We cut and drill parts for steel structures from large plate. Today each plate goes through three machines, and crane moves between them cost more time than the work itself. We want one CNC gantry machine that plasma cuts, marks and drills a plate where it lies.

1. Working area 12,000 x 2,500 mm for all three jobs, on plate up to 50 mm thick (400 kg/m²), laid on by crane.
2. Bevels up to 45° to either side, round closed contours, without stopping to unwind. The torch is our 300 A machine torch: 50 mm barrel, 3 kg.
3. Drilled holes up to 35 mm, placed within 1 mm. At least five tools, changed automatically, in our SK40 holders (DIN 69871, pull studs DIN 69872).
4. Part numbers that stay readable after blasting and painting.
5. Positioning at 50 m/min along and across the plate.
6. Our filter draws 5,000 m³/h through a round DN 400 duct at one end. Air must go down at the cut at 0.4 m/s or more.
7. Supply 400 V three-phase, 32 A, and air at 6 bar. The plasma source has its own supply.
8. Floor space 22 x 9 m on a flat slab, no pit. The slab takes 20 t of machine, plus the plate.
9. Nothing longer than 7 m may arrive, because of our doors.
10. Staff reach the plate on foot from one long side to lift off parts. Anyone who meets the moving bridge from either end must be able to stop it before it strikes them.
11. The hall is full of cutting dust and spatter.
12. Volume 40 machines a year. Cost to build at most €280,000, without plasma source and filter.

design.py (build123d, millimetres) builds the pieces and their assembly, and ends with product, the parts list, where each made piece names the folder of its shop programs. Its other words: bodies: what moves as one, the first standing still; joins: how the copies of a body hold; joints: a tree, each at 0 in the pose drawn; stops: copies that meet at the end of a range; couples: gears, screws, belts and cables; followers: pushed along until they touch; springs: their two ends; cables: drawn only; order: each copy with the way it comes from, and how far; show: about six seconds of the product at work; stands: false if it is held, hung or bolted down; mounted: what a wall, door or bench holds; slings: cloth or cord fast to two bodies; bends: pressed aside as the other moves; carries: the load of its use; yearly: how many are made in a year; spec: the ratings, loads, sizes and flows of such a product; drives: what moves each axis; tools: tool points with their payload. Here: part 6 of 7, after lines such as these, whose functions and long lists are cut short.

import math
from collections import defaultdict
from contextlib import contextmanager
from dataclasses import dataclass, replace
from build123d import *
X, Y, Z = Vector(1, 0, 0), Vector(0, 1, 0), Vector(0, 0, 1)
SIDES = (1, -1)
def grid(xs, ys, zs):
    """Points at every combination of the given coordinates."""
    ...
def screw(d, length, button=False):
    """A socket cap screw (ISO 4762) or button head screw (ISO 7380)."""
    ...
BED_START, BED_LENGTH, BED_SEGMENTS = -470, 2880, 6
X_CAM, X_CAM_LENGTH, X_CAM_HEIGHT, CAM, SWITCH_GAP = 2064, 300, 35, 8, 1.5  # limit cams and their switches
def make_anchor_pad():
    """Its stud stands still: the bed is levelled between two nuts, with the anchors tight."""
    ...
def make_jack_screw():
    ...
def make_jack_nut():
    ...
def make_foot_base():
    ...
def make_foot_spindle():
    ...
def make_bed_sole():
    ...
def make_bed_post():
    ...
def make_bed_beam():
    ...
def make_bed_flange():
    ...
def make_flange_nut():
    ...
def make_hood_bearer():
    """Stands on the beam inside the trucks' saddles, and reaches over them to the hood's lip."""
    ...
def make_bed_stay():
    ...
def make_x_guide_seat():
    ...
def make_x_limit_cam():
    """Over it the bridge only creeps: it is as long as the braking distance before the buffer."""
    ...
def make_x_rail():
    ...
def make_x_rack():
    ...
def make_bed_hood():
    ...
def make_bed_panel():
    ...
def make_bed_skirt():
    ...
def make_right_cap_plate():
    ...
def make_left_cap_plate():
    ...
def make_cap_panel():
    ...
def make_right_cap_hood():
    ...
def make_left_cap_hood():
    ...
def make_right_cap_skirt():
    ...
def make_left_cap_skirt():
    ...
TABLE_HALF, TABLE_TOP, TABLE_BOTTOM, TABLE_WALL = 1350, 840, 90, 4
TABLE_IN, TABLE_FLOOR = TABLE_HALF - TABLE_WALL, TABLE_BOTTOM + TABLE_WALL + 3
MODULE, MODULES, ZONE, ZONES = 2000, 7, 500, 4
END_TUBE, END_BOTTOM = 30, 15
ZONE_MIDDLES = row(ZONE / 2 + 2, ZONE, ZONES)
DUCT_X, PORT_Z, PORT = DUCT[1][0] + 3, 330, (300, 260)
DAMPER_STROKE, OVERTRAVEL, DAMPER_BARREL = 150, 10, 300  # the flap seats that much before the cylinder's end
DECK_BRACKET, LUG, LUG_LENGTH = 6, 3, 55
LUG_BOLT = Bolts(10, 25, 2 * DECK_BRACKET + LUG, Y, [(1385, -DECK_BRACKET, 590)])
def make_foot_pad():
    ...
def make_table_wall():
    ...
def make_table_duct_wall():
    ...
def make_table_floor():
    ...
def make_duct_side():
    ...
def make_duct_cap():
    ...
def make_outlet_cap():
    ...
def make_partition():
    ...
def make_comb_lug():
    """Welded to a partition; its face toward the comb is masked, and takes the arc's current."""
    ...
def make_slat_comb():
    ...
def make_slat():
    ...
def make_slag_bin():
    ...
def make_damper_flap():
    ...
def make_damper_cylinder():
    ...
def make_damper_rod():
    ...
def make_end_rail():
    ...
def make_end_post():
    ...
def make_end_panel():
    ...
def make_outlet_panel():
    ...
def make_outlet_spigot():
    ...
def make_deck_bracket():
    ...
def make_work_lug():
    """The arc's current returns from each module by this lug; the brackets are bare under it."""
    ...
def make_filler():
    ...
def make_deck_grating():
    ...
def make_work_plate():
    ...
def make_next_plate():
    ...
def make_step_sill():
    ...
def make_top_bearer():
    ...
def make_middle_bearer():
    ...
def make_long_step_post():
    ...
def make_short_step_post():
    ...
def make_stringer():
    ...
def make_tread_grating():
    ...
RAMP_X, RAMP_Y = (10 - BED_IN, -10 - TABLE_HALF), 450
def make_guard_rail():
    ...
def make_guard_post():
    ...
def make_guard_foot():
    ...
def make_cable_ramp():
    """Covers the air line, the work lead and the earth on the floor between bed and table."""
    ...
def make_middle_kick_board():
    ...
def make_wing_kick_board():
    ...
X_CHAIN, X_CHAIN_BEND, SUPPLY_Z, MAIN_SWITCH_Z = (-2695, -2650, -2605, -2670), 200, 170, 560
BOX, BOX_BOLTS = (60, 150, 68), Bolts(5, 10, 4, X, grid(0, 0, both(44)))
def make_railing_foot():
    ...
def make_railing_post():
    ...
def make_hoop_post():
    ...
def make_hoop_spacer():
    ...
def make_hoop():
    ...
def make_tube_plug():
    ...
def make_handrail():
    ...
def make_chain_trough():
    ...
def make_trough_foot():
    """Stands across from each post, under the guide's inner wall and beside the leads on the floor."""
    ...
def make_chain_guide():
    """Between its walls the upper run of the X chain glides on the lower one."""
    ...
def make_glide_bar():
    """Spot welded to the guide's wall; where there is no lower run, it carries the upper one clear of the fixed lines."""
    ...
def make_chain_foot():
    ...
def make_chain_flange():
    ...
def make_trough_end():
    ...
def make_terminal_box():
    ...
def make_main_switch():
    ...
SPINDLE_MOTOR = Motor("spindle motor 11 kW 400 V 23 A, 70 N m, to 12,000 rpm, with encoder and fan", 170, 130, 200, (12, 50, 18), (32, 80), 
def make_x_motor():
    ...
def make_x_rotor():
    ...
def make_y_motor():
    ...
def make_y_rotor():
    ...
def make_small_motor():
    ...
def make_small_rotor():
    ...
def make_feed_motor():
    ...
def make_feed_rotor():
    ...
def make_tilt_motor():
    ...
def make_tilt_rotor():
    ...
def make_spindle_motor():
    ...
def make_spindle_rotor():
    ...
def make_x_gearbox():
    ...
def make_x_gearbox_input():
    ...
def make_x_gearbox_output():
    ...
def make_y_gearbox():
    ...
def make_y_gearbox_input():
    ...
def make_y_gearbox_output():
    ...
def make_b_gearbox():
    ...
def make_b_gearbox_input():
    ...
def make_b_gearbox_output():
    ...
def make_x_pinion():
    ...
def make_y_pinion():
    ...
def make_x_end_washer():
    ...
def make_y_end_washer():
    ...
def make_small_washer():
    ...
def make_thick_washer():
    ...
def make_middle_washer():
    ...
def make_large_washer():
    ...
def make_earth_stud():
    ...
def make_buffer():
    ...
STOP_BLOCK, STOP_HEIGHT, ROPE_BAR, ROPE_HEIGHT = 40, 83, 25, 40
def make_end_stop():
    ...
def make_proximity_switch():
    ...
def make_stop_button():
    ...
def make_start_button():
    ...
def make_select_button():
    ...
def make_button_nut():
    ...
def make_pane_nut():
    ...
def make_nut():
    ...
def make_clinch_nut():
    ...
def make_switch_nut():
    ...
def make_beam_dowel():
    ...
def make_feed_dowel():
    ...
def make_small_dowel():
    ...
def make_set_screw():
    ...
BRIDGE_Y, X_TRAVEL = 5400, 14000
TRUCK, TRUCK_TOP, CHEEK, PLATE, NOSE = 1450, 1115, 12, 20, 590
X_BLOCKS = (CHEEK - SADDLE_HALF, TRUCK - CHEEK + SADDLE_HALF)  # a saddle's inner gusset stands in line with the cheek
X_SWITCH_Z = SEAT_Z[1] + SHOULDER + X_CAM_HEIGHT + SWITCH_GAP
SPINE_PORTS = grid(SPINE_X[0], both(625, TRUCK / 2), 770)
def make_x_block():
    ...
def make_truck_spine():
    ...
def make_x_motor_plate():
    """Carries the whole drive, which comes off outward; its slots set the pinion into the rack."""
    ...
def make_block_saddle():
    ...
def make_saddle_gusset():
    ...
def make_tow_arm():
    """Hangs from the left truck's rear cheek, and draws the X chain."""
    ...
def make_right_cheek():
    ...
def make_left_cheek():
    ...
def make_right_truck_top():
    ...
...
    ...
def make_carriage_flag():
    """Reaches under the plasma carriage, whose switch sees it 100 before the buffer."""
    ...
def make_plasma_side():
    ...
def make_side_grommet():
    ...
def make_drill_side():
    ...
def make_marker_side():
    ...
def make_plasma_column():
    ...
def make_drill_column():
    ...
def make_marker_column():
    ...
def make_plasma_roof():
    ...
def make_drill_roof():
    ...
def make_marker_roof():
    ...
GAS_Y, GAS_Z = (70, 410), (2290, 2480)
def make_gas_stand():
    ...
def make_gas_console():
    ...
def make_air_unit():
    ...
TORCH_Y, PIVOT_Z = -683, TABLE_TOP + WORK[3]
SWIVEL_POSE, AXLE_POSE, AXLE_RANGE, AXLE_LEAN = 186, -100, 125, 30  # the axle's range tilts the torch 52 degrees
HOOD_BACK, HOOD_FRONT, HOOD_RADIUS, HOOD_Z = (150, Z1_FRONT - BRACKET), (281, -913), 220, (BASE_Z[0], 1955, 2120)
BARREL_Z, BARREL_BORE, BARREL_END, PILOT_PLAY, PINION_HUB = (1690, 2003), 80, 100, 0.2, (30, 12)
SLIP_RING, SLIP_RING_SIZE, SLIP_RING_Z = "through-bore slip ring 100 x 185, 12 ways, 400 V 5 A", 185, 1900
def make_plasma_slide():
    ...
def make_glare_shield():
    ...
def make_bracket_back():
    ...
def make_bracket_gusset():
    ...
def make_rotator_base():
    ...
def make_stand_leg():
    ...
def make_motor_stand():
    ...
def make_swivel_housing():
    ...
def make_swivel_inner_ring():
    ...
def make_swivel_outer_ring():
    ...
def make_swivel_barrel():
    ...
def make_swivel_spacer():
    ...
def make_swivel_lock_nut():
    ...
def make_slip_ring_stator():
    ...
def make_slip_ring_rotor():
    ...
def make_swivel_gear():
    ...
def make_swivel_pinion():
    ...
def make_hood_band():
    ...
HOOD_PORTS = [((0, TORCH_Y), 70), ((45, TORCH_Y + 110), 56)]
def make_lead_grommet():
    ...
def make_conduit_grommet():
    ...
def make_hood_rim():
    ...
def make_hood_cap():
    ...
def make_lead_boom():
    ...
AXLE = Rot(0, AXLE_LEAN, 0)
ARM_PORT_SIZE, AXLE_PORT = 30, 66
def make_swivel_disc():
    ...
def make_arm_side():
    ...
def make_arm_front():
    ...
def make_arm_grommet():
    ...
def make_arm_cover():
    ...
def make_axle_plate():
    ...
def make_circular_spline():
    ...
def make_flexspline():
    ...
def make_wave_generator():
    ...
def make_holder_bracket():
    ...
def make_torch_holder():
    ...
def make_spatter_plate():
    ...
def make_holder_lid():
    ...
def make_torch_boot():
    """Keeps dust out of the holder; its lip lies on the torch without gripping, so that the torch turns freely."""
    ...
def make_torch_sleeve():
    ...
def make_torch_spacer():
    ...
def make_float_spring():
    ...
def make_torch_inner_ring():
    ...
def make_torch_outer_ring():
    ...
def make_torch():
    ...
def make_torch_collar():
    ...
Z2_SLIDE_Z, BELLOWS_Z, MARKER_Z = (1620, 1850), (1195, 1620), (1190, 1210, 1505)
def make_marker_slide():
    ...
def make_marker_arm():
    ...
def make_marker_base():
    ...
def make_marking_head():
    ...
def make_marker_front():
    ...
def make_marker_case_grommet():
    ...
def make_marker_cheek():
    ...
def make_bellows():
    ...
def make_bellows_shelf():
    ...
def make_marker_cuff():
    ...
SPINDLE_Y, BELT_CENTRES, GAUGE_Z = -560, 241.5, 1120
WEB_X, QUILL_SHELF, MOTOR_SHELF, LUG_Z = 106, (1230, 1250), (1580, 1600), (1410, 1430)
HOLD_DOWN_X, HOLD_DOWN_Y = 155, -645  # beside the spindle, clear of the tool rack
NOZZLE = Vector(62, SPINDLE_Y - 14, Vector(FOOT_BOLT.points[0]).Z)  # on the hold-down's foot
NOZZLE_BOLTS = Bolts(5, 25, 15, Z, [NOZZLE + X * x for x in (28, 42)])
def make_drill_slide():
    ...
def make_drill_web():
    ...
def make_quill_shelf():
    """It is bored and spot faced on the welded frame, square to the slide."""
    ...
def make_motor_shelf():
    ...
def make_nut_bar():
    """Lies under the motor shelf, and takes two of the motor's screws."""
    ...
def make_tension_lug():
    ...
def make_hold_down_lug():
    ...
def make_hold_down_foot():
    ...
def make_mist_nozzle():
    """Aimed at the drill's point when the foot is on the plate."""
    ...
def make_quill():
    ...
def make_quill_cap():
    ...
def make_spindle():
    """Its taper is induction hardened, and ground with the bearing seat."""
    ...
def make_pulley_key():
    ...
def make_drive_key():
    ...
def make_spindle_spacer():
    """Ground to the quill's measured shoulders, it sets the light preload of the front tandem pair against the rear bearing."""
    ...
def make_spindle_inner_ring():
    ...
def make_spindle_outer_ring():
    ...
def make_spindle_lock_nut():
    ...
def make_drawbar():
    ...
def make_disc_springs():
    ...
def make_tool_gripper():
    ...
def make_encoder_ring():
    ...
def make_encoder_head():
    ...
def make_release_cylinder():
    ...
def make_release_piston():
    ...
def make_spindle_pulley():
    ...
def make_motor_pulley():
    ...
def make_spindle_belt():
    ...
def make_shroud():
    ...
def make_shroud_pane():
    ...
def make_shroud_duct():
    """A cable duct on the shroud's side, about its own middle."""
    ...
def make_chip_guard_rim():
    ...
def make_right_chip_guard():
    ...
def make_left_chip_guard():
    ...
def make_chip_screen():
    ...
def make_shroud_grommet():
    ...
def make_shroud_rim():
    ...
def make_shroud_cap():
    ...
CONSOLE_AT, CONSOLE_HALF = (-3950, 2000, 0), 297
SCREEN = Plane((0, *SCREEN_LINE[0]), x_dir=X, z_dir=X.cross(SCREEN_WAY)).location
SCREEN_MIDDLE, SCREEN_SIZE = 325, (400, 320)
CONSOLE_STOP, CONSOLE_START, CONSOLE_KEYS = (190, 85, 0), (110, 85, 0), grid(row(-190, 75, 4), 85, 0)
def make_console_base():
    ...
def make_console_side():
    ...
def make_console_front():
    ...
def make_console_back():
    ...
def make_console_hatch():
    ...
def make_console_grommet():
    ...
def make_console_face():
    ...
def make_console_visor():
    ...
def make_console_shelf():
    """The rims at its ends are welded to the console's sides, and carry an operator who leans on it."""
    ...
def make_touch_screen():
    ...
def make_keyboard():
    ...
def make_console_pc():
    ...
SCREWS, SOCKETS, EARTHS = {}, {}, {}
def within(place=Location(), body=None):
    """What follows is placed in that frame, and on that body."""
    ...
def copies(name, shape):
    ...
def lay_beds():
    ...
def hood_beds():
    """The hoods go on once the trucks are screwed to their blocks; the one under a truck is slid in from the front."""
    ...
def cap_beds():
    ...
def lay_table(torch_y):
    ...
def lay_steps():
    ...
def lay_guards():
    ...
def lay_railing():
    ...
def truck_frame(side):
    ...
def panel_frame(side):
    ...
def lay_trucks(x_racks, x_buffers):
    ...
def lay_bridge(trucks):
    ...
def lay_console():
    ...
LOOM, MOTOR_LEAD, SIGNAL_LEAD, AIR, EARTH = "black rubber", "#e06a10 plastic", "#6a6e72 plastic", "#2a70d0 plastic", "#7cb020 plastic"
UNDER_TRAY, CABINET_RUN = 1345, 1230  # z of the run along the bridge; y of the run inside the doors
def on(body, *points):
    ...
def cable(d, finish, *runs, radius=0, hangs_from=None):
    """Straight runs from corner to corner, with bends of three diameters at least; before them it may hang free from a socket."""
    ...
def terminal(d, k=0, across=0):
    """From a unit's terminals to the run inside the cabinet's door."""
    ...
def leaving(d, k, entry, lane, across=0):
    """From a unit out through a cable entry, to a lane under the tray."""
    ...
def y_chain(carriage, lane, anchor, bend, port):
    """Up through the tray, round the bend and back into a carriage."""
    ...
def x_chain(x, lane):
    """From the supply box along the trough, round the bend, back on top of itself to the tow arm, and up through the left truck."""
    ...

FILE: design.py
def wire_bridge():
    (drive_left, drive_right), (control_left, control_right) = cable_entries(DRIVE_CABINET), cable_entries(CONTROL_CABINET)
    plasma_box, drill_box = PLASMA_X - PLASMA_HALF + BOX[0], DRILL_X + MARKER - MARKER_HALF + BOX[0]
    chain = (CHAIN_Z - TRAY_Z - CHAIN_CABLE / 2) / 2
    torch_lane = y_chain("Y1", PLASMA_CHAIN[0], PLASMA_ANCHOR, PLASMA_BEND, PLASMA_X - 30)
    gas = on("Y1", (PLASMA_X - 30, PLASMA_CHAIN[0], 2385), (PLASMA_X - 30, GAS_Y[1], 2385))
    cable(CHAIN_CABLE, LOOM, x_chain(X_CHAIN[2], PLASMA_CHAIN[0]), torch_lane, gas, radius=X_CHAIN_BEND)
    cable(24, LOOM, x_chain(X_CHAIN[0], 845), leaving(BREAKER, 0, control_left, 845, -14)[::-1], radius=X_CHAIN_BEND)
    cable(16, SIGNAL_LEAD, x_chain(X_CHAIN[1], 690), leaving(CONTROLLER, 0, control_left + 60, 690, -70)[::-1], radius=X_CHAIN_BEND)
    cable(12, AIR, x_chain(X_CHAIN[3], DRILL_CHAIN[0]), on("X", (DRILL_ANCHOR - 230, DRILL_CHAIN[0], UNDER_TRAY)), radius=X_CHAIN_BEND)
    stud = EARTHS["beam"][0][1]
    cable(6, EARTH, EARTHS["beam"], on("X", (stud.X, 640, stud.Z), (stud.X, 640, UNDER_TRAY - 55), (control_left, 640, UNDER_TRAY - 55)), leaving(TERMINALS, 0, control_left + 80, 700, -90)[::-1])
    for name, xs, bar in (("drive cabinet", DRIVE_CABINET, terminal(AMPLIFIER, 0, -20)), ("control cabinet", CONTROL_CABINET, terminal(TERMINALS, 0, -140))):
        cable(6, EARTH, EARTHS[name], on("X", (xs[0] + 240, CABINET_RUN, UNDER_TRAY)), bar[::-1])
        cable(6, EARTH, EARTHS[f"{name} door 1"], on("X", (xs[0] + 420, CABINET_RUN + 30, 1345)), EARTHS[name][::-1])
    cable(6, EARTH, EARTHS["drive cabinet door -1"], on("X", (INVERTER.spots[0][0] + 80, CABINET_RUN + 30, 1405)), terminal(INVERTER, 0, 80)[::-1])
    for y, (port_x, port_y, port_z) in zip(X_BLOCKS, SPINE_PORTS):
        truck = [(X_CAM, y, X_SWITCH_Z + 48), (X_CAM, y, port_z), (port_x - 40, port_y, port_z), (2250, port_y, port_z), (2250, port_y, 1050), (2255, TRUCK / 2 + 160, 1050), (2255, TRUCK / 2 + 160, UNDER_TRAY - 60)]
        cable(4, SIGNAL_LEAD, on("X", *truck, (2100, 770, UNDER_TRAY - 60)), leaving(CONTROLLER, 0, control_right + 60, 770, 90)[::-1])
    looms = [(AMPLIFIER, 9, drive_right, "Y1", 1), (AMPLIFIER, 10, drive_right + 60, "Y1", 2), (AMPLIFIER, 4, drive_left + 60, "Y2", 0), (INVERTER, 0, drive_left, "Y2", 1), (AMPLIFIER, 6, drive_left - 60, "Y2", 2)]
    for d, k, entry, carriage, lane in looms:
        y, anchor, bend, box = (PLASMA_CHAIN[lane], PLASMA_ANCHOR, PLASMA_BEND, plasma_box) if carriage == "Y1" else (DRILL_CHAIN[lane], DRILL_ANCHOR, DRILL_BEND, drill_box)
        start = leaving(d, k, entry, y)
        cable(30, LOOM, start)
        if lane == 2:
            cable(10, SIGNAL_LEAD, leaving(CONTROLLER, 0, control_left + 30, y, -50 + 20 * (carriage == "Y1")), start[-1:])
        cable(CHAIN_CABLE, LOOM, start[-1:], y_chain(carriage, y, anchor, bend, box), radius=chain)
    for side, name, k, entry in ((1, "X right", 8, drive_right - 60), (-1, "X left", 0, drive_left - 90)):
        with within(truck_frame(side)):
            x, y = (2270, TRUCK / 2 + 160) if side > 0 else (2360, TRUCK / 2 - 120)
            z = SOCKETS[name][0][1].Z
            truck = on("X", (x, y + 110, z), (x, y, z), (x, y, UNDER_TRAY - 40))
        cable(12, MOTOR_LEAD, SOCKETS[name], truck, on("X", (side * 2100, 790, UNDER_TRAY - 40)), leaving(AMPLIFIER, k, entry, 790)[::-1])
    for k, x in enumerate(MAGAZINES):
        motor_end = on("X", *grid(x, (HANGER_Y[1] + 170, 700), HANGER_Z[0] + 24), (x, 700, UNDER_TRAY - 40))
        cable(8, MOTOR_LEAD, motor_end, leaving(AMPLIFIER, k + 1, drive_left - 30 - 50 * k, 800)[::-1])
    port_x, port_y, port_z = BEAM_PORT
    for side in SIDES:
        inside = on("X", (port_x, 44, port_z), (port_x, port_y + 120, port_z), (port_x, 780, UNDER_TRAY))
        relay, controller = (leaving(d, 0, control_right, 800, across)[-2::-1] for d, across in ((SAFETY_RELAY, 6 * side), (CONTROLLER, 70)))
        with within(panel_frame(side)):
            y = sum(PANEL_ARM_Y) / 2
            with within(panel_place(y + side * (PANEL_Y - y))):
                keypad = on("X", (5, -115, 0), (5, -115, -40), (-60, side * (y - PANEL_Y), -40))
                cable(5, SIGNAL_LEAD, on("X", Vector(PANEL_STOP) - Z * 35, Vector(PANEL_STOP) - Z * 60, (-20, -135, -60), (-20, -135, 0)))
            cable(8, SIGNAL_LEAD, keypad, on("X", (90, y + 4 * side, port_z)), inside, relay)
            if side > 0:
                cable(6, SIGNAL_LEAD, on("X", (TOWER_X, y, TOWER_TOP), (TOWER_X, y, port_z)), inside, controller)
        for x, y, z, way in ((ROPE_X[side > 0], ROPE_Y, ROPE_Z, 1), (REAR_ROPE[0][side > 0], *REAR_ROPE[1:], -1)):
            switch, eye = y + way * ROPE_SWITCH_AT, (x, y + way * 15, z + ROPE_BAR / 2)
            plunger = (x, switch - way * 85, z + ROPE_BAR + 18)
            cable(3, "red plastic", on("X", plunger, (x, eye[1], plunger[2] - 12)))
            back = [(x, 700, z + 40), (x, 700, UNDER_TRAY)] if way > 0 else [(x, TRUCK + 40, z + 40), (x, TRUCK + 40, UNDER_TRAY), (x, 700, UNDER_TRAY)]
            if way > 0 and side > 0:
                gx, _, gz = FASCIA_GLAND
                back = [(x - 35, -90, z + 20), (gx - 20, -70, gz + 20), (gx, -40, gz), (gx, 44, gz), (port_x, 60, port_z), (port_x, port_y + 120, port_z), (port_x, 700, UNDER_TRAY)]
            cable(6, SIGNAL_LEAD, on("X", (x, switch + way * 55, z + 40), *back), leaving(SAFETY_RELAY, 0, control_left + 90, 700)[::-1])
    for xs, y, z in ((ROPE_X, ROPE_Y + 15, ROPE_Z), (REAR_ROPE[0], REAR_ROPE[1] - 15, REAR_ROPE[2])):
        cable(3, "red plastic", on("X", *grid(xs, y, z + ROPE_BAR / 2)))
    for a, b in [((BREAKER, 0, 14), (CONTACTOR, 0, -10)), ((CONTACTOR, 0, 10), (CONTACTOR, 1, -10)), ((CONTACTOR, 1, 10), (TERMINALS, 0, -120))]:
        cable(10, LOOM, terminal(*a), terminal(*b)[::-1])  # three cores of 6 mm2
    links = [((BREAKER, 0, 0), (SUPPLY_BREAKER, 0, -10)), ((SUPPLY_BREAKER, 0, 10), (SUPPLY, 0, -30)),
             ((SUPPLY, 0, 30), (CONTROLLER, 0, -30)), ((SUPPLY, 0, 0), (SAFETY_RELAY, 0, 10)), ((SAFETY_RELAY, 0, -10), (CONTACTOR, 1, 0)), ((SAFETY_RELAY, 0, 0), (CONTACTOR, 0, 0)),
             ((INVERTER, 0, -60), (SERVO_BREAKER, 0, 10)), ((SERVO_BREAKER, 0, -10), (AMPLIFIER, 10, 20)), ((INVERTER, 0, 30), (COOLER_BREAKER, 0, -10)), ((AMPLIFIER, 10, 0), (RESISTOR, 0, 0))]
    for a, b in links + [((AMPLIFIER, k, 20), (AMPLIFIER, k + 1, -20)) for k in range(10)]:
        cable(8, LOOM, terminal(*a), terminal(*b)[::-1])
    cable(20, LOOM, leaving(TERMINALS, 0, control_left - 60, 740), leaving(INVERTER, 0, drive_right + 20, 740, 60)[::-1])
    cable(10, SIGNAL_LEAD, leaving(CONTROLLER, 0, control_left - 90, 830, -90), leaving(INVERTER, 0, drive_right - 30, 830, -30)[::-1])  # bus, 24 V and safe torque off
    cable(8, LOOM, terminal(COOLER_BREAKER, 0, 10), on("X", (DRIVE_CABINET[1] - 120, CABINET_RUN, 1500), (DRIVE_CABINET[1] - 120, 1100, 1480), (DRIVE_CABINET[1], 1100, 1480)))
    x, y, z = (CONTROL_SWITCH * Pos(0, 0, -35)).position
    cable(5, SIGNAL_LEAD, on("X", (x, y, z), (x - 50, y, z), (x - 50, CABINET_RUN, z)), terminal(SAFETY_RELAY, 0, 16)[::-1])
    for across, unit in ((40, (TERMINALS, 0, 120)), (-40, (CONTROLLER, 0, 30))):
        x, y, z = (BOARD_PLACE * Pos(across, 0, 12)).position
        cable(5, SIGNAL_LEAD, on("X", (x, y, z), (x, CABINET_RUN, z)), terminal(*unit)[::-1])


def wire_plasma_station():
    x, y = BOX[0] / 2 - PLASMA_HALF, PLASMA_CHAIN[1] - BOX[1] / 2
    socket = SOCKETS["Y1"][1][1].Z
    cable(10, MOTOR_LEAD, on("Y1", (x + 15, y, 1705), (x + 15, 470, 1705), (0, 470, socket)), SOCKETS["Y1"][:1])
    cable(10, MOTOR_LEAD, on("Y1", (x - 15, y, 1670), (x - 15, 200, 1670), (0, 60, SOCKETS["Z1"][1][1].Z)), SOCKETS["Z1"][:1])
    box = on("Y1", (-95, PLASMA_CHAIN[1], 1600), (-95, PLASMA_CHAIN[1], CHAIN_Z - BOX[2] / 2))
    for spot in PLASMA_SWITCHES:
        cable(4, SIGNAL_LEAD, on("Y1", *grid(spot, Y_CAM, (Y_CAM_TOP + SWITCH_GAP + 48, 1520)), (-100, 260, 1520), (-100, 480, 1520)), box)
    cable(6, EARTH, EARTHS["Y1"], box)
    (lead, _), (conduit, _) = HOOD_PORTS
    head = on("Z1", (*lead, BARREL_Z[0] - 30), (*lead, 2470), (20, -440, 2470), (120, -290, 2300), (215, -270, 2050))
    cable(42, LOOM, head, on("Y1", (265, -240, 1760), (290, 40, 1760), (310, 60, 2200), (280, 130, 2340), (118, 130, 2340)), hangs_from=SOCKETS["torch"])
    inside = on("Y1", (x, CONDUIT_PORT[0], CONDUIT_PORT[1]), (x, 330, 1700), (x, y, 1700))
    head = on("Z1", (*conduit, HOOD_Z[2] - 10), (*conduit, 2260), (170, -340, 2260), (215, -330, 2000))
    cable(40, "#8c9094 plastic", head, on("Y1", (215, -290, 1740), (235, -20, 1740), (290, *CONDUIT_PORT)), inside)
    foot = on("Z1", (*conduit, 2065), (*conduit, HOOD_Z[2] - 10))
    cable(10, MOTOR_LEAD, SOCKETS["B"], on("Z1", (0, TORCH_Y + 241, 2065)), foot)
    cable(8, MOTOR_LEAD, on("Z1", (SLIP_RING_SIZE / 2, TORCH_Y, SLIP_RING_Z), (150, TORCH_Y, SLIP_RING_Z), (150, TORCH_Y, 2030), (110, TORCH_Y + 60, 2065)), foot)
    with within(Pos(0, TORCH_Y, PIVOT_Z) * Rot(0, 0, SWIVEL_POSE)):
        barrel = on("B", (32, 0, 547), (27, 0, 700), (27, 0, SLIP_RING_Z - PIVOT_Z), (BARREL_END / 2, 0, SLIP_RING_Z - PIVOT_Z))
        cable(8, MOTOR_LEAD, SOCKETS["A"][:1], barrel)
        with within(AXLE):
            arm = on("B", (40, 0, 290), (110, 0, 320), (110, 0, 360), (AXLE_PORT, 0, 360), (AXLE_PORT, 0, 450), (45, 8, 535))
        barrel = on("B", (190, 8, 512), (100, 7, 503), (32, 12, 560), (26, 14, BARREL_Z[0] - 30 - PIVOT_Z), (26, 8, SLIP_RING_Z - PIVOT_Z), (BARREL_END / 2, 6, SLIP_RING_Z - PIVOT_Z))
        cable(4, SIGNAL_LEAD, SOCKETS["crash", 1], arm, barrel)
        cable(4, SIGNAL_LEAD, SOCKETS["crash", -1])

def wire_drill_station():
    back, lanes, front = MARKER - MARKER_HALF, DRILL_CHAIN, DRILL_CHAIN[1] - BOX[1] / 2
    socket = SOCKETS["Y2"][1][1].Z
    cable(10, MOTOR_LEAD, on("Y2", (back, lanes[0] - 10, 1698), (0, lanes[0] - 10, socket)), SOCKETS["Y2"][:1])
    cable(12, MOTOR_LEAD, on("Y2", (back, lanes[0] + 5, 1705), (-70, lanes[0] + 5, 1705), (-70, 450, 1790), (0, 120, SOCKETS["Z3"][1][1].Z)), SOCKETS["Z3"][:1])
    box = on("Y2", (back - 60, lanes[0] + 20, 1620), (back - 40, lanes[0] + 20, 1675), (back, lanes[0] + 20, 1675))
    cable(4, SIGNAL_LEAD, on("Y2", *grid(DRILL_SWITCHES, Y_CAM, (Y_CAM_TOP + SWITCH_GAP + 48, 1520)), (-150, 560, 1520)), box)
    cable(6, EARTH, EARTHS["Y2"], on("Y2", (-70, 600, 1530)), box)
    x, rear, down = Z3_CHAIN
    ends = [[(x - 23, down, MOTOR_SHELF[1] + SPINDLE_MOTOR.length)], [(x + 23, down, 2130), (x + 23, SPINDLE_Y, 1990), (0, SPINDLE_Y, 1900), (0, SPINDLE_Y, MOTOR_SHELF[1] + 150)]]
    for s, lane, end in zip((-1, 1), lanes[:0:-1], ends):
        carriage = on("Y2", (back, lane, CHAIN_Z), (x + 23 * s, lane, CHAIN_Z), (x + 23 * s, rear, 1770), (x + 23 * s, rear, 2495))
        cable(40, LOOM, carriage, on("Z3", (x + 23 * s, down, 2495), *end), radius=(rear - down) / 2)
    for d, finish, drop in ((8, AIR, 0), (4, SIGNAL_LEAD, 14)):
        cable(d, finish, on("Z3", (56, SPINDLE_Y, 1700 - drop), *grid(HOLD_DOWN_X, SPINDLE_Y - drop, (1700 - drop, 1360 + drop)), (HOLD_DOWN_X, HOLD_DOWN_Y + 32, 1360 + drop)))
    outside, valve = WEB_X + SIDE + 14, (56, SPINDLE_Y)
    cable(5, SIGNAL_LEAD, on("Z3", (70, SPINDLE_Y, 1480), (outside, SPINDLE_Y, 1480), (outside, SPINDLE_Y, 1660), (*valve, 1660)))
    hose = NOZZLE + X * 14 + Z * (DAMPER_STROKE + NOZZLE_BOLTS.grip)
    spiral = on("hold-down", hose, hose + Z * 30) + on("Z3", (outside, SPINDLE_Y + 20, 1150))  # coiled over the hold-down's stroke
    cable(6, AIR, spiral, on("Z3", (outside, SPINDLE_Y + 20, 1860), (0, SPINDLE_Y, 1880)))
    x, y, z = LUBRICATOR
    for d, finish, across in ((8, AIR, 20), (4, SIGNAL_LEAD, -20)):
        cable(d, finish, on("Y2", (x + across, y + 55, z + 40), (x + across, 640, z + 40), (back - 40, lanes[1] + across, 1665), (back, lanes[1] + across, 1672)))
    with within(Pos(MARKER, 0, 0)):
        (rear, down), x = Z2_CHAIN, BOX[0] / 2 - MARKER_HALF
        carriage = on("Y2", (x, front, CHAIN_Z), (x, 500, CHAIN_Z), (0, rear, CHAIN_Z), (0, rear, 2380))
        cable(40, LOOM, carriage, on("Z2", (0, down, 2380), (0, down, MARKER_Z[1] + 190)), radius=(rear - down) / 2)
        _, socket = SOCKETS["Z2"][0]
        y = Z2.front + LIGHT_FEED.axis
        cable(7, MOTOR_LEAD, SOCKETS["Z2"][:1], on("Y2", (71, y, socket.Z), (71, y, 1600), (x + 20, 560, 1665), (x + 20, front, 1665)))
        for k, y in enumerate(AIR_UNITS):
            out, side, (port_y, port_z) = MARKER_HALF + SIDE + 27, 2 * k - 1, AIR_PORT
            hose = [(out, y + 22 * side, 1650), (out, y + 60 * side, 1650), (out, y + 45 * side, 1790), *grid((out, 45), port_y + 3.5 * side, port_z), (45, 400, 1740), (x + 10 * k, 620, 1710), (x + 10 * k, front, 1710)]
            cable(6, LOOM, on("Y2", *hose))
        cable(6, LOOM, on("Y2", *grid(out, (AIR_UNITS[0] + 22, AIR_UNITS[1] - 22), 1650)))


def wire_floor():
    zones = [END_TUBE + MODULE * m + y for m in range(MODULES) for y in ZONE_MIDDLES]
    for a, b in zip(zones, zones[1:]):
        cable(8, AIR, on("floor", (TABLE_IN, a + 4, PORT_Z), (TABLE_HALF + 40, a + 4, PORT_Z), (TABLE_HALF + 40, b - 4, PORT_Z), (TABLE_IN, b - 4, PORT_Z)))
        cable(4, SIGNAL_LEAD, on("floor", (TABLE_IN, a, PORT_Z + 6), (TABLE_HALF + 25, a, PORT_Z + 6), (TABLE_HALF + 25, b, PORT_Z - 6), (TABLE_IN, b, PORT_Z - 6)))
    x, y = X_CHAIN[1], BED_START
    box = [(x, y - 80, 5), (x, y - 80, SUPPLY_Z), (x, y, SUPPLY_Z)]
    cable(8, AIR, on("floor", (TABLE_IN, zones[0] - 4, PORT_Z), (TABLE_HALF + 40, zones[0] - 4, PORT_Z), (TABLE_HALF + 40, RAMP_Y - 70, 5), (TABLE_HALF - 60, RAMP_Y, 5), (x + 40, RAMP_Y, 5), *[Vector(p) + X * 40 for p in box]))

    def to_box(lane, across):
        """Under the table and the ramp to the supply box."""
        return on("floor", (TABLE_HALF - 60, RAMP_Y + lane, 8), (x + across, RAMP_Y + lane, 8), *[Vector(p) + X * across + Z * 3 for p in box])

    cable(4, SIGNAL_LEAD, on("floor", (TABLE_IN, zones[0], PORT_Z - 6), (TABLE_HALF + 25, zones[0], PORT_Z - 6), (TABLE_HALF + 25, RAMP_Y - 80, 8)), to_box(-12, 52))
    lug_x, _, lug_z = Vector(LUG_BOLT.points[0]) - Z * LUG_LENGTH
    lugs = [on("floor", *grid(lug_x, END_TUBE + MODULE * m + DECK_BRACKET + 8, (lug_z, 460))) for m in range(1, MODULES)]
    for lug in lugs[:-1]:
        cable(16, LOOM, lug, [("floor", lug[1][1] - Y * 150)])
    cable(16, LOOM, lugs[-1], on("floor", (lug_x, 800, 460), (TABLE_HALF + 90, RAMP_Y + 100, 300), (TABLE_HALF + 90, RAMP_Y + 30, 8)), to_box(30, 20))
    cable(6, EARTH, EARTHS["bed 1"], on("floor", (2200, RAMP_Y - 24, 8)), to_box(-24, 60))
    cable(6, EARTH, EARTHS["bed -1"], on("floor", (-2200, RAMP_Y - 34, 8)), to_box(-34, 60)[1:])
    cable(6, EARTH, EARTHS["supply"], on("floor", *grid(x + 50, y + 12, (SUPPLY_Z + 60, SUPPLY_Z + BOX[2] / 2))))
    for across in (-60, -35):
        cable(20, LOOM, on("floor", *grid(x + across, y + BOX[0] / 2, (SUPPLY_Z + BOX[2] / 2, MAIN_SWITCH_Z - BOX[2] / 2))))
    with within(Pos(CONSOLE_AT)):
        lead = on("floor", (0, 180, 70), (0, 340, 70), (100, 480, 6))
        with within(SCREEN):
            units = [on("floor", Vector(p) - Z * depth, Vector(p) - Z * (depth + 40)) for p, depth in (((0, SCREEN_MIDDLE - 100, 0), 50), (CONSOLE_STOP, 35), (CONSOLE_START, 35))]
            for key, beside in zip(CONSOLE_KEYS, [*CONSOLE_KEYS[1:], CONSOLE_START]):
                cable(4, SIGNAL_LEAD, on("floor", *[Vector(p) - Z * depth for p, depth in ((key, 35), (key, 55), (beside, 55), (beside, 35))]))
        units.append(on("floor", (-100, -12, 1004), (-100, 70, 1004)))
        for unit, across in zip(units, (0, 120, 70, -100)):
            cable(6, SIGNAL_LEAD, unit, on("floor", (across, 150, 880), (across, 150, 230)))
        earth = on("floor", (200, 195, 70), (15, 195, 70), (15, 340, 70), (115, 492, 6))
    cable(6, EARTH, EARTHS["console"], earth, on("floor", (x - 28, CONSOLE_AT[1] + 492, 5), *[Vector(p) - X * 28 for p in box]))
    cable(10, SIGNAL_LEAD, lead, on("floor", (x - 40, CONSOLE_AT[1] + 480, 5), *[Vector(p) - X * 40 for p in box]))


X_RACKS, X_BUFFERS = lay_beds()
with within(Pos(0, BRIDGE_Y, 0), "X"):
    TRUCKS = lay_trucks(X_RACKS, X_BUFFERS)
hood_beds()
lay_table(BRIDGE_Y + TORCH_Y)
with within(Pos(0, BRIDGE_Y, 0), "X"):
    lay_bridge(TRUCKS)
    wire_bridge()
    with within(Pos(PLASMA_X, 0, 0)):
        wire_plasma_station()
    with within(Pos(DRILL_X, 0, 0)):
        wire_drill_station()
cap_beds()
lay_steps()
lay_guards()
lay_railing()
with within(Pos(CONSOLE_AT)):
    lay_console()
wire_floor()

if __name__ == "__main__":
    assembly = Compound(
        children=[
            *copies("Anchor pad", make_anchor_pad()),  # Anchor pad
            *copies("Jack screw", make_jack_screw()),  # Jack screw
            *copies("Jack nut", make_jack_nut()),  # Jack nut
            *copies("Foot base", make_foot_base()),  # Foot base
            *copies("Foot spindle", make_foot_spindle()),  # Foot spindle
            *copies("Bed sole", make_bed_sole()),  # Bed sole
            *copies("Bed post", make_bed_post()),  # Bed post
            *copies("Bed beam", make_bed_beam()),  # Bed beam
            *copies("Bed flange", make_bed_flange()),  # Bed flange
            *copies("Flange nut", make_flange_nut()),  # Flange nut
            *copies("Hood bearer", make_hood_bearer()),  # Hood bearer
            *copies("Bed stay", make_bed_stay()),  # Bed stay
            *copies("X guide seat", make_x_guide_seat()),  # X guide seat
            *copies("X limit cam", make_x_limit_cam()),  # X limit cam
            *copies("X rail", make_x_rail()),  # X rail
            *copies("X rack", make_x_rack()),  # X rack
            *copies("Bed hood", make_bed_hood()),  # Bed hood
            *copies("Bed panel", make_bed_panel()),  # Bed panel
            *copies("Bed skirt", make_bed_skirt()),  # Bed skirt
            *copies("Right cap plate", make_right_cap_plate()),  # Right cap plate
            *copies("Left cap plate", make_left_cap_plate()),  # Left cap plate
            *copies("Cap panel", make_cap_panel()),  # Cap panel
            *copies("Right cap hood", make_right_cap_hood()),  # Right cap hood
            *copies("Left cap hood", make_left_cap_hood()),  # Left cap hood
            *copies("Right cap skirt", make_right_cap_skirt()),  # Right cap skirt
            *copies("Left cap skirt", make_left_cap_skirt()),  # Left cap skirt
            *copies("Foot pad", make_foot_pad()),  # Foot pad
            *copies("Table wall", make_table_wall()),  # Table wall
            *copies("Table duct wall", make_table_duct_wall()),  # Table duct wall
            *copies("Table floor", make_table_floor()),  # Table floor
            *copies("Duct side", make_duct_side()),  # Duct side
            *copies("Duct cap", make_duct_cap()),  # Duct cap
            *copies("Outlet cap", make_outlet_cap()),  # Outlet cap
            *copies("Partition", make_partition()),  # Partition
            *copies("Comb lug", make_comb_lug()),  # Comb lug
            *copies("Slat comb", make_slat_comb()),  # Slat comb
            *copies("Slat", make_slat()),  # Slat
            *copies("Slag bin", make_slag_bin()),  # Slag bin
            *copies("Damper flap", make_damper_flap()),  # Damper flap
            *copies("Damper cylinder", make_damper_cylinder()),  # Damper cylinder
            *copies("Damper rod", make_damper_rod()),  # Damper rod
            *copies("End rail", make_end_rail()),  # End rail
            *copies("End post", make_end_post()),  # End post
            *copies("End panel", make_end_panel()),  # End panel
            *copies("Outlet panel", make_outlet_panel()),  # Outlet panel
            *copies("Outlet spigot", make_outlet_spigot()),  # Outlet spigot
            *copies("Deck bracket", make_deck_bracket()),  # Deck bracket
            *copies("Work lug", make_work_lug()),  # Work lug
            *copies("Filler", make_filler()),  # Filler
            *copies("Deck grating", make_deck_grating()),  # Deck grating
            *copies("Work plate", make_work_plate()),  # Work plate
            *copies("Next plate", make_next_plate()),  # Next plate
            *copies("Step sill", make_step_sill()),  # Step sill
            *copies("Top bearer", make_top_bearer()),  # Top bearer
            *copies("Middle bearer", make_middle_bearer()),  # Middle bearer
            *copies("Long step post", make_long_step_post()),  # Long step post
            *copies("Short step post", make_short_step_post()),  # Short step post
            *copies("Stringer", make_stringer()),  # Stringer
            *copies("Tread grating", make_tread_grating()),  # Tread grating
            *copies("Guard rail", make_guard_rail()),  # Guard rail
            *copies("Guard post", make_guard_post()),  # Guard post
            *copies("Guard foot", make_guard_foot()),  # Guard foot
            *copies("Cable ramp", make_cable_ramp()),  # Cable ramp
            *copies("Middle kick board", make_middle_kick_board()),  # Middle kick board
            *copies("Wing kick board", make_wing_kick_board()),  # Wing kick board
            *copies("Railing foot", make_railing_foot()),  # Railing foot
            *copies("Railing post", make_railing_post()),  # Railing post
            *copies("Hoop post", make_hoop_post()),  # Hoop post
            *copies("Hoop spacer", make_hoop_spacer()),  # Hoop spacer
            *copies("Hoop", make_hoop()),  # Hoop
            *copies("Tube plug", make_tube_plug()),  # Tube plug
            *copies("Handrail", make_handrail()),  # Handrail
            *copies("Chain trough", make_chain_trough()),  # Chain trough
            *copies("Trough foot", make_trough_foot()),  # Trough foot
            *copies("Chain guide", make_chain_guide()),  # Chain guide
            *copies("Glide bar", make_glide_bar()),  # Glide bar
            *copies("Chain foot", make_chain_foot()),  # Chain foot
            *copies("Chain flange", make_chain_flange()),  # Chain flange
            *copies("Trough end", make_trough_end()),  # Trough end
            *copies("Terminal box", make_terminal_box()),  # Terminal box
            *copies("Main switch", make_main_switch()),  # Main switch
            *copies("X motor", make_x_motor()),  # X motor
            *copies("X rotor", make_x_rotor()),  # X rotor
            *copies("Y motor", make_y_motor()),  # Y motor
            *copies("Y rotor", make_y_rotor()),  # Y rotor
            *copies("Small motor", make_small_motor()),  # Small motor
            *copies("Small rotor", make_small_rotor()),  # Small rotor
            *copies("Feed motor", make_feed_motor()),  # Feed motor
            *copies("Feed rotor", make_feed_rotor()),  # Feed rotor
            *copies("Tilt motor", make_tilt_motor()),  # Tilt motor
            *copies("Tilt rotor", make_tilt_rotor()),  # Tilt rotor
            *copies("Spindle motor", make_spindle_motor()),  # Spindle motor
            *copies("Spindle rotor", make_spindle_rotor()),  # Spindle rotor
            *copies("X gearbox", make_x_gearbox()),  # X gearbox
            *copies("X gearbox input", make_x_gearbox_input()),  # X gearbox input
            *copies("X gearbox output", make_x_gearbox_output()),  # X gearbox output
            *copies("Y gearbox", make_y_gearbox()),  # Y gearbox
            *copies("Y gearbox input", make_y_gearbox_input()),  # Y gearbox input
            *copies("Y gearbox output", make_y_gearbox_output()),  # Y gearbox output
            *copies("B gearbox", make_b_gearbox()),  # B gearbox
            *copies("B gearbox input", make_b_gearbox_input()),  # B gearbox input
            *copies("B gearbox output", make_b_gearbox_output()),  # B gearbox output
            *copies("X pinion", make_x_pinion()),  # X pinion
            *copies("Y pinion", make_y_pinion()),  # Y pinion
            *copies("X end washer", make_x_end_washer()),  # X end washer
            *copies("Y end washer", make_y_end_washer()),  # Y end washer
            *copies("Small washer", make_small_washer()),  # Small washer
            *copies("Thick washer", make_thick_washer()),  # Thick washer
            *copies("Middle washer", make_middle_washer()),  # Middle washer
            *copies("Large washer", make_large_washer()),  # Large washer
            *copies("Earth stud", make_earth_stud()),  # Earth stud
            *copies("Buffer", make_buffer()),  # Buffer
            *copies("End stop", make_end_stop()),  # End stop
            *copies("Proximity switch", make_proximity_switch()),  # Proximity switch
            *copies("Stop button", make_stop_button()),  # Stop button
            *copies("Start button", make_start_button()),  # Start button
            *copies("Select button", make_select_button()),  # Select button
            *copies("Button nut", make_button_nut()),  # Button nut
            *copies("Pane nut", make_pane_nut()),  # Pane nut
            *copies("Nut", make_nut()),  # Nut
            *copies("Clinch nut", make_clinch_nut()),  # Clinch nut
            *copies("Switch nut", make_switch_nut()),  # Switch nut
            *copies("Beam dowel", make_beam_dowel()),  # Beam dowel
            *copies("Feed dowel", make_feed_dowel()),  # Feed dowel
            *copies("Small dowel", make_small_dowel()),  # Small dowel
            *copies("Set screw", make_set_screw()),  # Set screw
            *copies("X block", make_x_block()),  # X block
            *copies("Truck spine", make_truck_spine()),  # Truck spine
            *copies("X motor plate", make_x_motor_plate()),  # X motor plate
            *copies("Block saddle", make_block_saddle()),  # Block saddle
            *copies("Saddle gusset", make_saddle_gusset()),  # Saddle gusset
            *copies("Tow arm", make_tow_arm()),  # Tow arm
            *copies("Right cheek", make_right_cheek()),  # Right cheek
            *copies("Left cheek", make_left_cheek()),  # Left cheek
            *copies("Right truck top", make_right_truck_top()),  # Right truck top
            *copies("Left truck top", make_left_truck_top()),  # Left truck top
            *copies("Truck cover", make_truck_cover()),  # Truck cover
            *copies("Drive cover", make_drive_cover()),  # Drive cover
            *copies("Truck niche", make_truck_niche()),  # Truck niche
            *copies("Niche floor", make_niche_floor()),  # Niche floor
            *copies("Left truck cover", make_left_truck_cover()),  # Left truck cover
            *copies("Nose cover", make_nose_cover()),  # Nose cover
            *copies("Nose plate", make_nose_plate()),  # Nose plate
            *copies("Beam", make_beam()),  # Beam
            *copies("Beam grommet", make_beam_grommet()),  # Beam grommet
            *copies("Y limit cam", make_y_limit_cam()),  # Y limit cam
            *copies("Rear beam", make_rear_beam()),  # Rear beam
            *copies("Beam foot", make_beam_foot()),  # Beam foot
            *copies("Beam end", make_beam_end()),  # Beam end
            *copies("Rear beam end", make_rear_beam_end()),  # Rear beam end
            *copies("Front guide seat", make_front_guide_seat()),  # Front guide seat
            *copies("Rear guide seat", make_rear_guide_seat()),  # Rear guide seat
            *copies("Y rail", make_y_rail()),  # Y rail
            *copies("Y block", make_y_block()),  # Y block
            *copies("Y rack", make_y_rack()),  # Y rack
            *copies("Fascia pad", make_fascia_pad()),  # Fascia pad
            *copies("Fascia", make_fascia()),  # Fascia
            *copies("Right fascia", make_right_fascia()),  # Right fascia
            *copies("Park mark", make_park_mark()),  # Park mark
            *copies("Park block", make_park_block()),  # Park block
            *copies("Park buffer", make_park_buffer()),  # Park buffer
            *copies("Fascia gland", make_fascia_gland()),  # Fascia gland
            *copies("Chain tray", make_chain_tray()),  # Chain tray
            *copies("Tray grommet", make_tray_grommet()),  # Tray grommet
            *copies("Servo amplifier", make_servo_amplifier()),  # Servo amplifier
            *copies("Spindle inverter", make_spindle_inverter()),  # Spindle inverter
            *copies("Braking resistor", make_braking_resistor()),  # Braking resistor
            *copies("Motion controller", make_motion_controller()),  # Motion controller
            *copies("Power supply", make_power_supply()),  # Power supply
            *copies("Safety relay", make_safety_relay()),  # Safety relay
            *copies("Contactor", make_contactor()),  # Contactor
            *copies("Circuit breaker", make_circuit_breaker()),  # Circuit breaker
            *copies("Servo breaker", make_servo_breaker()),  # Servo breaker
            *copies("Small breaker", make_small_breaker()),  # Small breaker
            *copies("Terminal block", make_terminal_block()),  # Terminal block
            *copies("Entry grommet", make_entry_grommet()),  # Entry grommet
            *copies("Drive cabinet", make_drive_cabinet()),  # Drive cabinet
            *copies("Control cabinet", make_control_cabinet()),  # Control cabinet
            *copies("Cabinet end", make_cabinet_end()),  # Cabinet end
            *copies("Cooler end", make_cooler_end()),  # Cooler end
            *copies("Switch end", make_switch_end()),  # Switch end
            *copies("Control switch", make_control_switch()),  # Control switch
            *copies("Drive cabinet door", make_drive_cabinet_door()),  # Drive cabinet door
            *copies("Control cabinet door", make_control_cabinet_door()),  # Control cabinet door
            *copies("Drive cabinet frame", make_drive_cabinet_frame()),  # Drive cabinet frame
            *copies("Control cabinet frame", make_control_cabinet_frame()),  # Control cabinet frame
            *copies("Drive door gasket", make_drive_door_gasket()),  # Drive door gasket
            *copies("Control door gasket", make_control_door_gasket()),  # Control door gasket
            *copies("Hinge pin", make_hinge_pin()),  # Hinge pin
            *copies("Hinge socket", make_hinge_socket()),  # Hinge socket
            *copies("Drive back plate", make_drive_back_plate()),  # Drive back plate
            *copies("Control back plate", make_control_back_plate()),  # Control back plate
            *copies("Cabinet cooler", make_cabinet_cooler()),  # Cabinet cooler
            *copies("Arc board", make_arc_board()),  # Arc board
            *copies("Board spacer", make_board_spacer()),  # Board spacer
            *copies("Panel arm", make_panel_arm()),  # Panel arm
            *copies("Panel box", make_panel_box()),  # Panel box
            *copies("Panel end", make_panel_end()),  # Panel end
            *copies("Keypad", make_keypad()),  # Keypad
            *copies("Tower pole", make_tower_pole()),  # Tower pole
            *copies("Signal tower", make_signal_tower()),  # Signal tower
            *copies("Front rope arm", make_front_rope_arm()),  # Front rope arm
            *copies("Rear rope arm", make_rear_rope_arm()),  # Rear rope arm
            *copies("Rope switch", make_rope_switch()),  # Rope switch
            *copies("Magazine hanger", make_magazine_hanger()),  # Magazine hanger
            *copies("Magazine drive", make_magazine_drive()),  # Magazine drive
            *copies("Magazine boom", make_magazine_boom()),  # Magazine boom
            *copies("Tool rack", make_tool_rack()),  # Tool rack
            *copies("Drill tool", make_drill_tool()),  # Drill tool
            *copies("Light rail", make_light_rail()),  # Light rail
            *copies("Light block", make_light_block()),  # Light block
            *copies("Heavy rail", make_heavy_rail()),  # Heavy rail
            *copies("Heavy block", make_heavy_block()),  # Heavy block
            *copies("Light screw", make_light_screw()),  # Light screw
            *copies("Light nut", make_light_nut()),  # Light nut
            *copies("Heavy screw", make_heavy_screw()),  # Heavy screw
            *copies("Heavy nut", make_heavy_nut()),  # Heavy nut
            *copies("Light inner ring", make_light_inner_ring()),  # Light inner ring
            *copies("Light outer ring", make_light_outer_ring()),  # Light outer ring
            *copies("Heavy inner ring", make_heavy_inner_ring()),  # Heavy inner ring
            *copies("Heavy outer ring", make_heavy_outer_ring()),  # Heavy outer ring
            *copies("Light lock nut", make_light_lock_nut()),  # Light lock nut
            *copies("Heavy lock nut", make_heavy_lock_nut()),  # Heavy lock nut
            *copies("Light coupling", make_light_coupling()),  # Light coupling
            *copies("Heavy coupling", make_heavy_coupling()),  # Heavy coupling
            *copies("Light screw housing", make_light_screw_housing()),  # Light screw housing
            *copies("Heavy screw housing", make_heavy_screw_housing()),  # Heavy screw housing
            *copies("Light bearing cap", make_light_bearing_cap()),  # Light bearing cap
            *copies("Heavy bearing cap", make_heavy_bearing_cap()),  # Heavy bearing cap
            *copies("Light nut bracket", make_light_nut_bracket()),  # Light nut bracket
            *copies("Heavy nut bracket", make_heavy_nut_bracket()),  # Heavy nut bracket
            *copies("Plasma grommet", make_plasma_grommet()),  # Plasma grommet
            *copies("Drill grommet", make_drill_grommet()),  # Drill grommet
            *copies("Marker grommet", make_marker_grommet()),  # Marker grommet
            *copies("Plasma deck", make_plasma_deck()),  # Plasma deck
            *copies("Drill deck", make_drill_deck()),  # Drill deck
            *copies("Lubricator", make_lubricator()),  # Lubricator
            *copies("Carriage flag", make_carriage_flag()),  # Carriage flag
            *copies("Plasma side", make_plasma_side()),  # Plasma side
            *copies("Side grommet", make_side_grommet()),  # Side grommet
            *copies("Drill side", make_drill_side()),  # Drill side
            *copies("Marker side", make_marker_side()),  # Marker side
            *copies("Plasma column", make_plasma_column()),  # Plasma column
            *copies("Drill column", make_drill_column()),  # Drill column
            *copies("Marker column", make_marker_column()),  # Marker column
            *copies("Plasma roof", make_plasma_roof()),  # Plasma roof
            *copies("Drill roof", make_drill_roof()),  # Drill roof
            *copies("Marker roof", make_marker_roof()),  # Marker roof
            *copies("Gas stand", make_gas_stand()),  # Gas stand
            *copies("Gas console", make_gas_console()),  # Gas console
            *copies("Air unit", make_air_unit()),  # Air unit
            *copies("Plasma slide", make_plasma_slide()),  # Plasma slide
            *copies("Glare shield", make_glare_shield()),  # Glare shield
            *copies("Bracket back", make_bracket_back()),  # Bracket back
            *copies("Bracket gusset", make_bracket_gusset()),  # Bracket gusset
            *copies("Rotator base", make_rotator_base()),  # Rotator base
            *copies("Stand leg", make_stand_leg()),  # Stand leg
            *copies("Motor stand", make_motor_stand()),  # Motor stand
            *copies("Swivel housing", make_swivel_housing()),  # Swivel housing
            *copies("Swivel inner ring", make_swivel_inner_ring()),  # Swivel inner ring
            *copies("Swivel outer ring", make_swivel_outer_ring()),  # Swivel outer ring
            *copies("Swivel barrel", make_swivel_barrel()),  # Swivel barrel
            *copies("Swivel spacer", make_swivel_spacer()),  # Swivel spacer
            *copies("Swivel lock nut", make_swivel_lock_nut()),  # Swivel lock nut
            *copies("Slip ring stator", make_slip_ring_stator()),  # Slip ring stator
            *copies("Slip ring rotor", make_slip_ring_rotor()),  # Slip ring rotor
            *copies("Swivel gear", make_swivel_gear()),  # Swivel gear
            *copies("Swivel pinion", make_swivel_pinion()),  # Swivel pinion
            *copies("Hood band", make_hood_band()),  # Hood band
            *copies("Lead grommet", make_lead_grommet()),  # Lead grommet
            *copies("Conduit grommet", make_conduit_grommet()),  # Conduit grommet
            *copies("Hood rim", make_hood_rim()),  # Hood rim
            *copies("Hood cap", make_hood_cap()),  # Hood cap
            *copies("Lead boom", make_lead_boom()),  # Lead boom
            *copies("Swivel disc", make_swivel_disc()),  # Swivel disc
            *copies("Arm side", make_arm_side()),  # Arm side
            *copies("Arm front", make_arm_front()),  # Arm front
            *copies("Arm grommet", make_arm_grommet()),  # Arm grommet
            *copies("Arm cover", make_arm_cover()),  # Arm cover
            *copies("Axle plate", make_axle_plate()),  # Axle plate
            *copies("Circular spline", make_circular_spline()),  # Circular spline
            *copies("Flexspline", make_flexspline()),  # Flexspline
            *copies("Wave generator", make_wave_generator()),  # Wave generator
            *copies("Holder bracket", make_holder_bracket()),  # Holder bracket
            *copies("Torch holder", make_torch_holder()),  # Torch holder
            *copies("Spatter plate", make_spatter_plate()),  # Spatter plate
            *copies("Holder lid", make_holder_lid()),  # Holder lid
            *copies("Torch boot", make_torch_boot()),  # Torch boot
            *copies("Torch sleeve", make_torch_sleeve()),  # Torch sleeve
            *copies("Torch spacer", make_torch_spacer()),  # Torch spacer
            *copies("Float spring", make_float_spring()),  # Float spring
            *copies("Torch inner ring", make_torch_inner_ring()),  # Torch inner ring
            *copies("Torch outer ring", make_torch_outer_ring()),  # Torch outer ring
            *copies("Torch", make_torch()),  # Torch
            *copies("Torch collar", make_torch_collar()),  # Torch collar
            *copies("Marker slide", make_marker_slide()),  # Marker slide
            *copies("Marker arm", make_marker_arm()),  # Marker arm
            *copies("Marker base", make_marker_base()),  # Marker base
            *copies("Marking head", make_marking_head()),  # Marking head
            *copies("Marker front", make_marker_front()),  # Marker front
            *copies("Marker case grommet", make_marker_case_grommet()),  # Marker case grommet
            *copies("Marker cheek", make_marker_cheek()),  # Marker cheek
            *copies("Bellows", make_bellows()),  # Bellows
            *copies("Bellows shelf", make_bellows_shelf()),  # Bellows shelf
            *copies("Marker cuff", make_marker_cuff()),  # Marker cuff
            *copies("Drill slide", make_drill_slide()),  # Drill slide
            *copies("Drill web", make_drill_web()),  # Drill web
            *copies("Quill shelf", make_quill_shelf()),  # Quill shelf
            *copies("Motor shelf", make_motor_shelf()),  # Motor shelf
            *copies("Nut bar", make_nut_bar()),  # Nut bar
            *copies("Tension lug", make_tension_lug()),  # Tension lug
            *copies("Hold down lug", make_hold_down_lug()),  # Hold down lug
            *copies("Hold down foot", make_hold_down_foot()),  # Hold down foot
            *copies("Mist nozzle", make_mist_nozzle()),  # Mist nozzle
            *copies("Quill", make_quill()),  # Quill
            *copies("Quill cap", make_quill_cap()),  # Quill cap
            *copies("Spindle", make_spindle()),  # Spindle
            *copies("Pulley key", make_pulley_key()),  # Pulley key
            *copies("Drive key", make_drive_key()),  # Drive key
            *copies("Spindle spacer", make_spindle_spacer()),  # Spindle spacer
            *copies("Spindle inner ring", make_spindle_inner_ring()),  # Spindle inner ring
            *copies("Spindle outer ring", make_spindle_outer_ring()),  # Spindle outer ring
            *copies("Spindle lock nut", make_spindle_lock_nut()),  # Spindle lock nut
            *copies("Drawbar", make_drawbar()),  # Drawbar
            *copies("Disc springs", make_disc_springs()),  # Disc springs
            *copies("Tool gripper", make_tool_gripper()),  # Tool gripper
            *copies("Encoder ring", make_encoder_ring()),  # Encoder ring
            *copies("Encoder head", make_encoder_head()),  # Encoder head
            *copies("Release cylinder", make_release_cylinder()),  # Release cylinder
            *copies("Release piston", make_release_piston()),  # Release piston
            *copies("Spindle pulley", make_spindle_pulley()),  # Spindle pulley
            *copies("Motor pulley", make_motor_pulley()),  # Motor pulley
            *copies("Spindle belt", make_spindle_belt()),  # Spindle belt
            *copies("Shroud", make_shroud()),  # Shroud
            *copies("Shroud pane", make_shroud_pane()),  # Shroud pane
            *copies("Shroud duct", make_shroud_duct()),  # Shroud duct
            *copies("Chip guard rim", make_chip_guard_rim()),  # Chip guard rim
            *copies("Right chip guard", make_right_chip_guard()),  # Right chip guard
            *copies("Left chip guard", make_left_chip_guard()),  # Left chip guard
            *copies("Chip screen", make_chip_screen()),  # Chip screen
            *copies("Shroud grommet", make_shroud_grommet()),  # Shroud grommet

            *copies("Shroud rim", make_shroud_rim()),  # Shroud rim
            *copies("Shroud cap", make_shroud_cap()),  # Shroud cap
            *copies("Console base", make_console_base()),  # Console base
            *copies("Console side", make_console_side()),  # Console side
            *copies("Console front", make_console_front()),  # Console front
            *copies("Console back", make_console_back()),  # Console back
            *copies("Console hatch", make_console_hatch()),  # Console hatch
            *copies("Console grommet", make_console_grommet()),  # Console grommet
            *copies("Console face", make_console_face()),  # Console face
            *copies("Console visor", make_console_visor()),  # Console visor
            *copies("Console shelf", make_console_shelf()),  # Console shelf
            *copies("Touch screen", make_touch_screen()),  # Touch screen
            *copies("Keyboard", make_keyboard()),  # Keyboard
            *copies("Console pc", make_console_pc()),  # Console pc
            *copies("Cap screw M3x6", screw(3, 6)),  # Cap screw M3x6
            *copies("Cap screw M4x16", screw(4, 16)),  # Cap screw M4x16
            *copies("Cap screw M5x8", screw(5, 8)),  # Cap screw M5x8
            *copies("Cap screw M5x10", screw(5, 10)),  # Cap screw M5x10
            *copies("Cap screw M5x12", screw(5, 12)),  # Cap screw M5x12
            *copies("Cap screw M5x14", screw(5, 14)),  # Cap screw M5x14
            *copies("Cap screw M5x16", screw(5, 16)),  # Cap screw M5x16
            *copies("Cap screw M5x20", screw(5, 20)),  # Cap screw M5x20
            *copies("Cap screw M5x25", screw(5, 25)),  # Cap screw M5x25
            *copies("Cap screw M5x40", screw(5, 40)),  # Cap screw M5x40
            *copies("Cap screw M6x10", screw(6, 10)),  # Cap screw M6x10
            *copies("Cap screw M6x12", screw(6, 12)),  # Cap screw M6x12
            *copies("Cap screw M6x16", screw(6, 16)),  # Cap screw M6x16
            *copies("Cap screw M6x20", screw(6, 20)),  # Cap screw M6x20
            *copies("Cap screw M6x25", screw(6, 25)),  # Cap screw M6x25
            *copies("Cap screw M6x30", screw(6, 30)),  # Cap screw M6x30
            *copies("Cap screw M6x65", screw(6, 65)),  # Cap screw M6x65
            *copies("Cap screw M8x16", screw(8, 16)),  # Cap screw M8x16
            *copies("Cap screw M8x20", screw(8, 20)),  # Cap screw M8x20
            *copies("Cap screw M8x25", screw(8, 25)),  # Cap screw M8x25
            *copies("Cap screw M8x30", screw(8, 30)),  # Cap screw M8x30
            *copies("Cap screw M8x35", screw(8, 35)),  # Cap screw M8x35
            *copies("Cap screw M8x40", screw(8, 40)),  # Cap screw M8x40
            *copies("Cap screw M10x12", screw(10, 12)),  # Cap screw M10x12
            *copies("Cap screw M10x20", screw(10, 20)),  # Cap screw M10x20
            *copies("Cap screw M10x25", screw(10, 25)),  # Cap screw M10x25
            *copies("Cap screw M10x30", screw(10, 30)),  # Cap screw M10x30
            *copies("Cap screw M10x35", screw(10, 35)),  # Cap screw M10x35
            *copies("Cap screw M10x55", screw(10, 55)),  # Cap screw M10x55
            *copies("Cap screw M12x40", screw(12, 40)),  # Cap screw M12x40
            *copies("Cap screw M12x50", screw(12, 50)),  # Cap screw M12x50
            *copies("Cap screw M16x40", screw(16, 40)),  # Cap screw M16x40
            *copies("Cap screw M16x60", screw(16, 60)),  # Cap screw M16x60
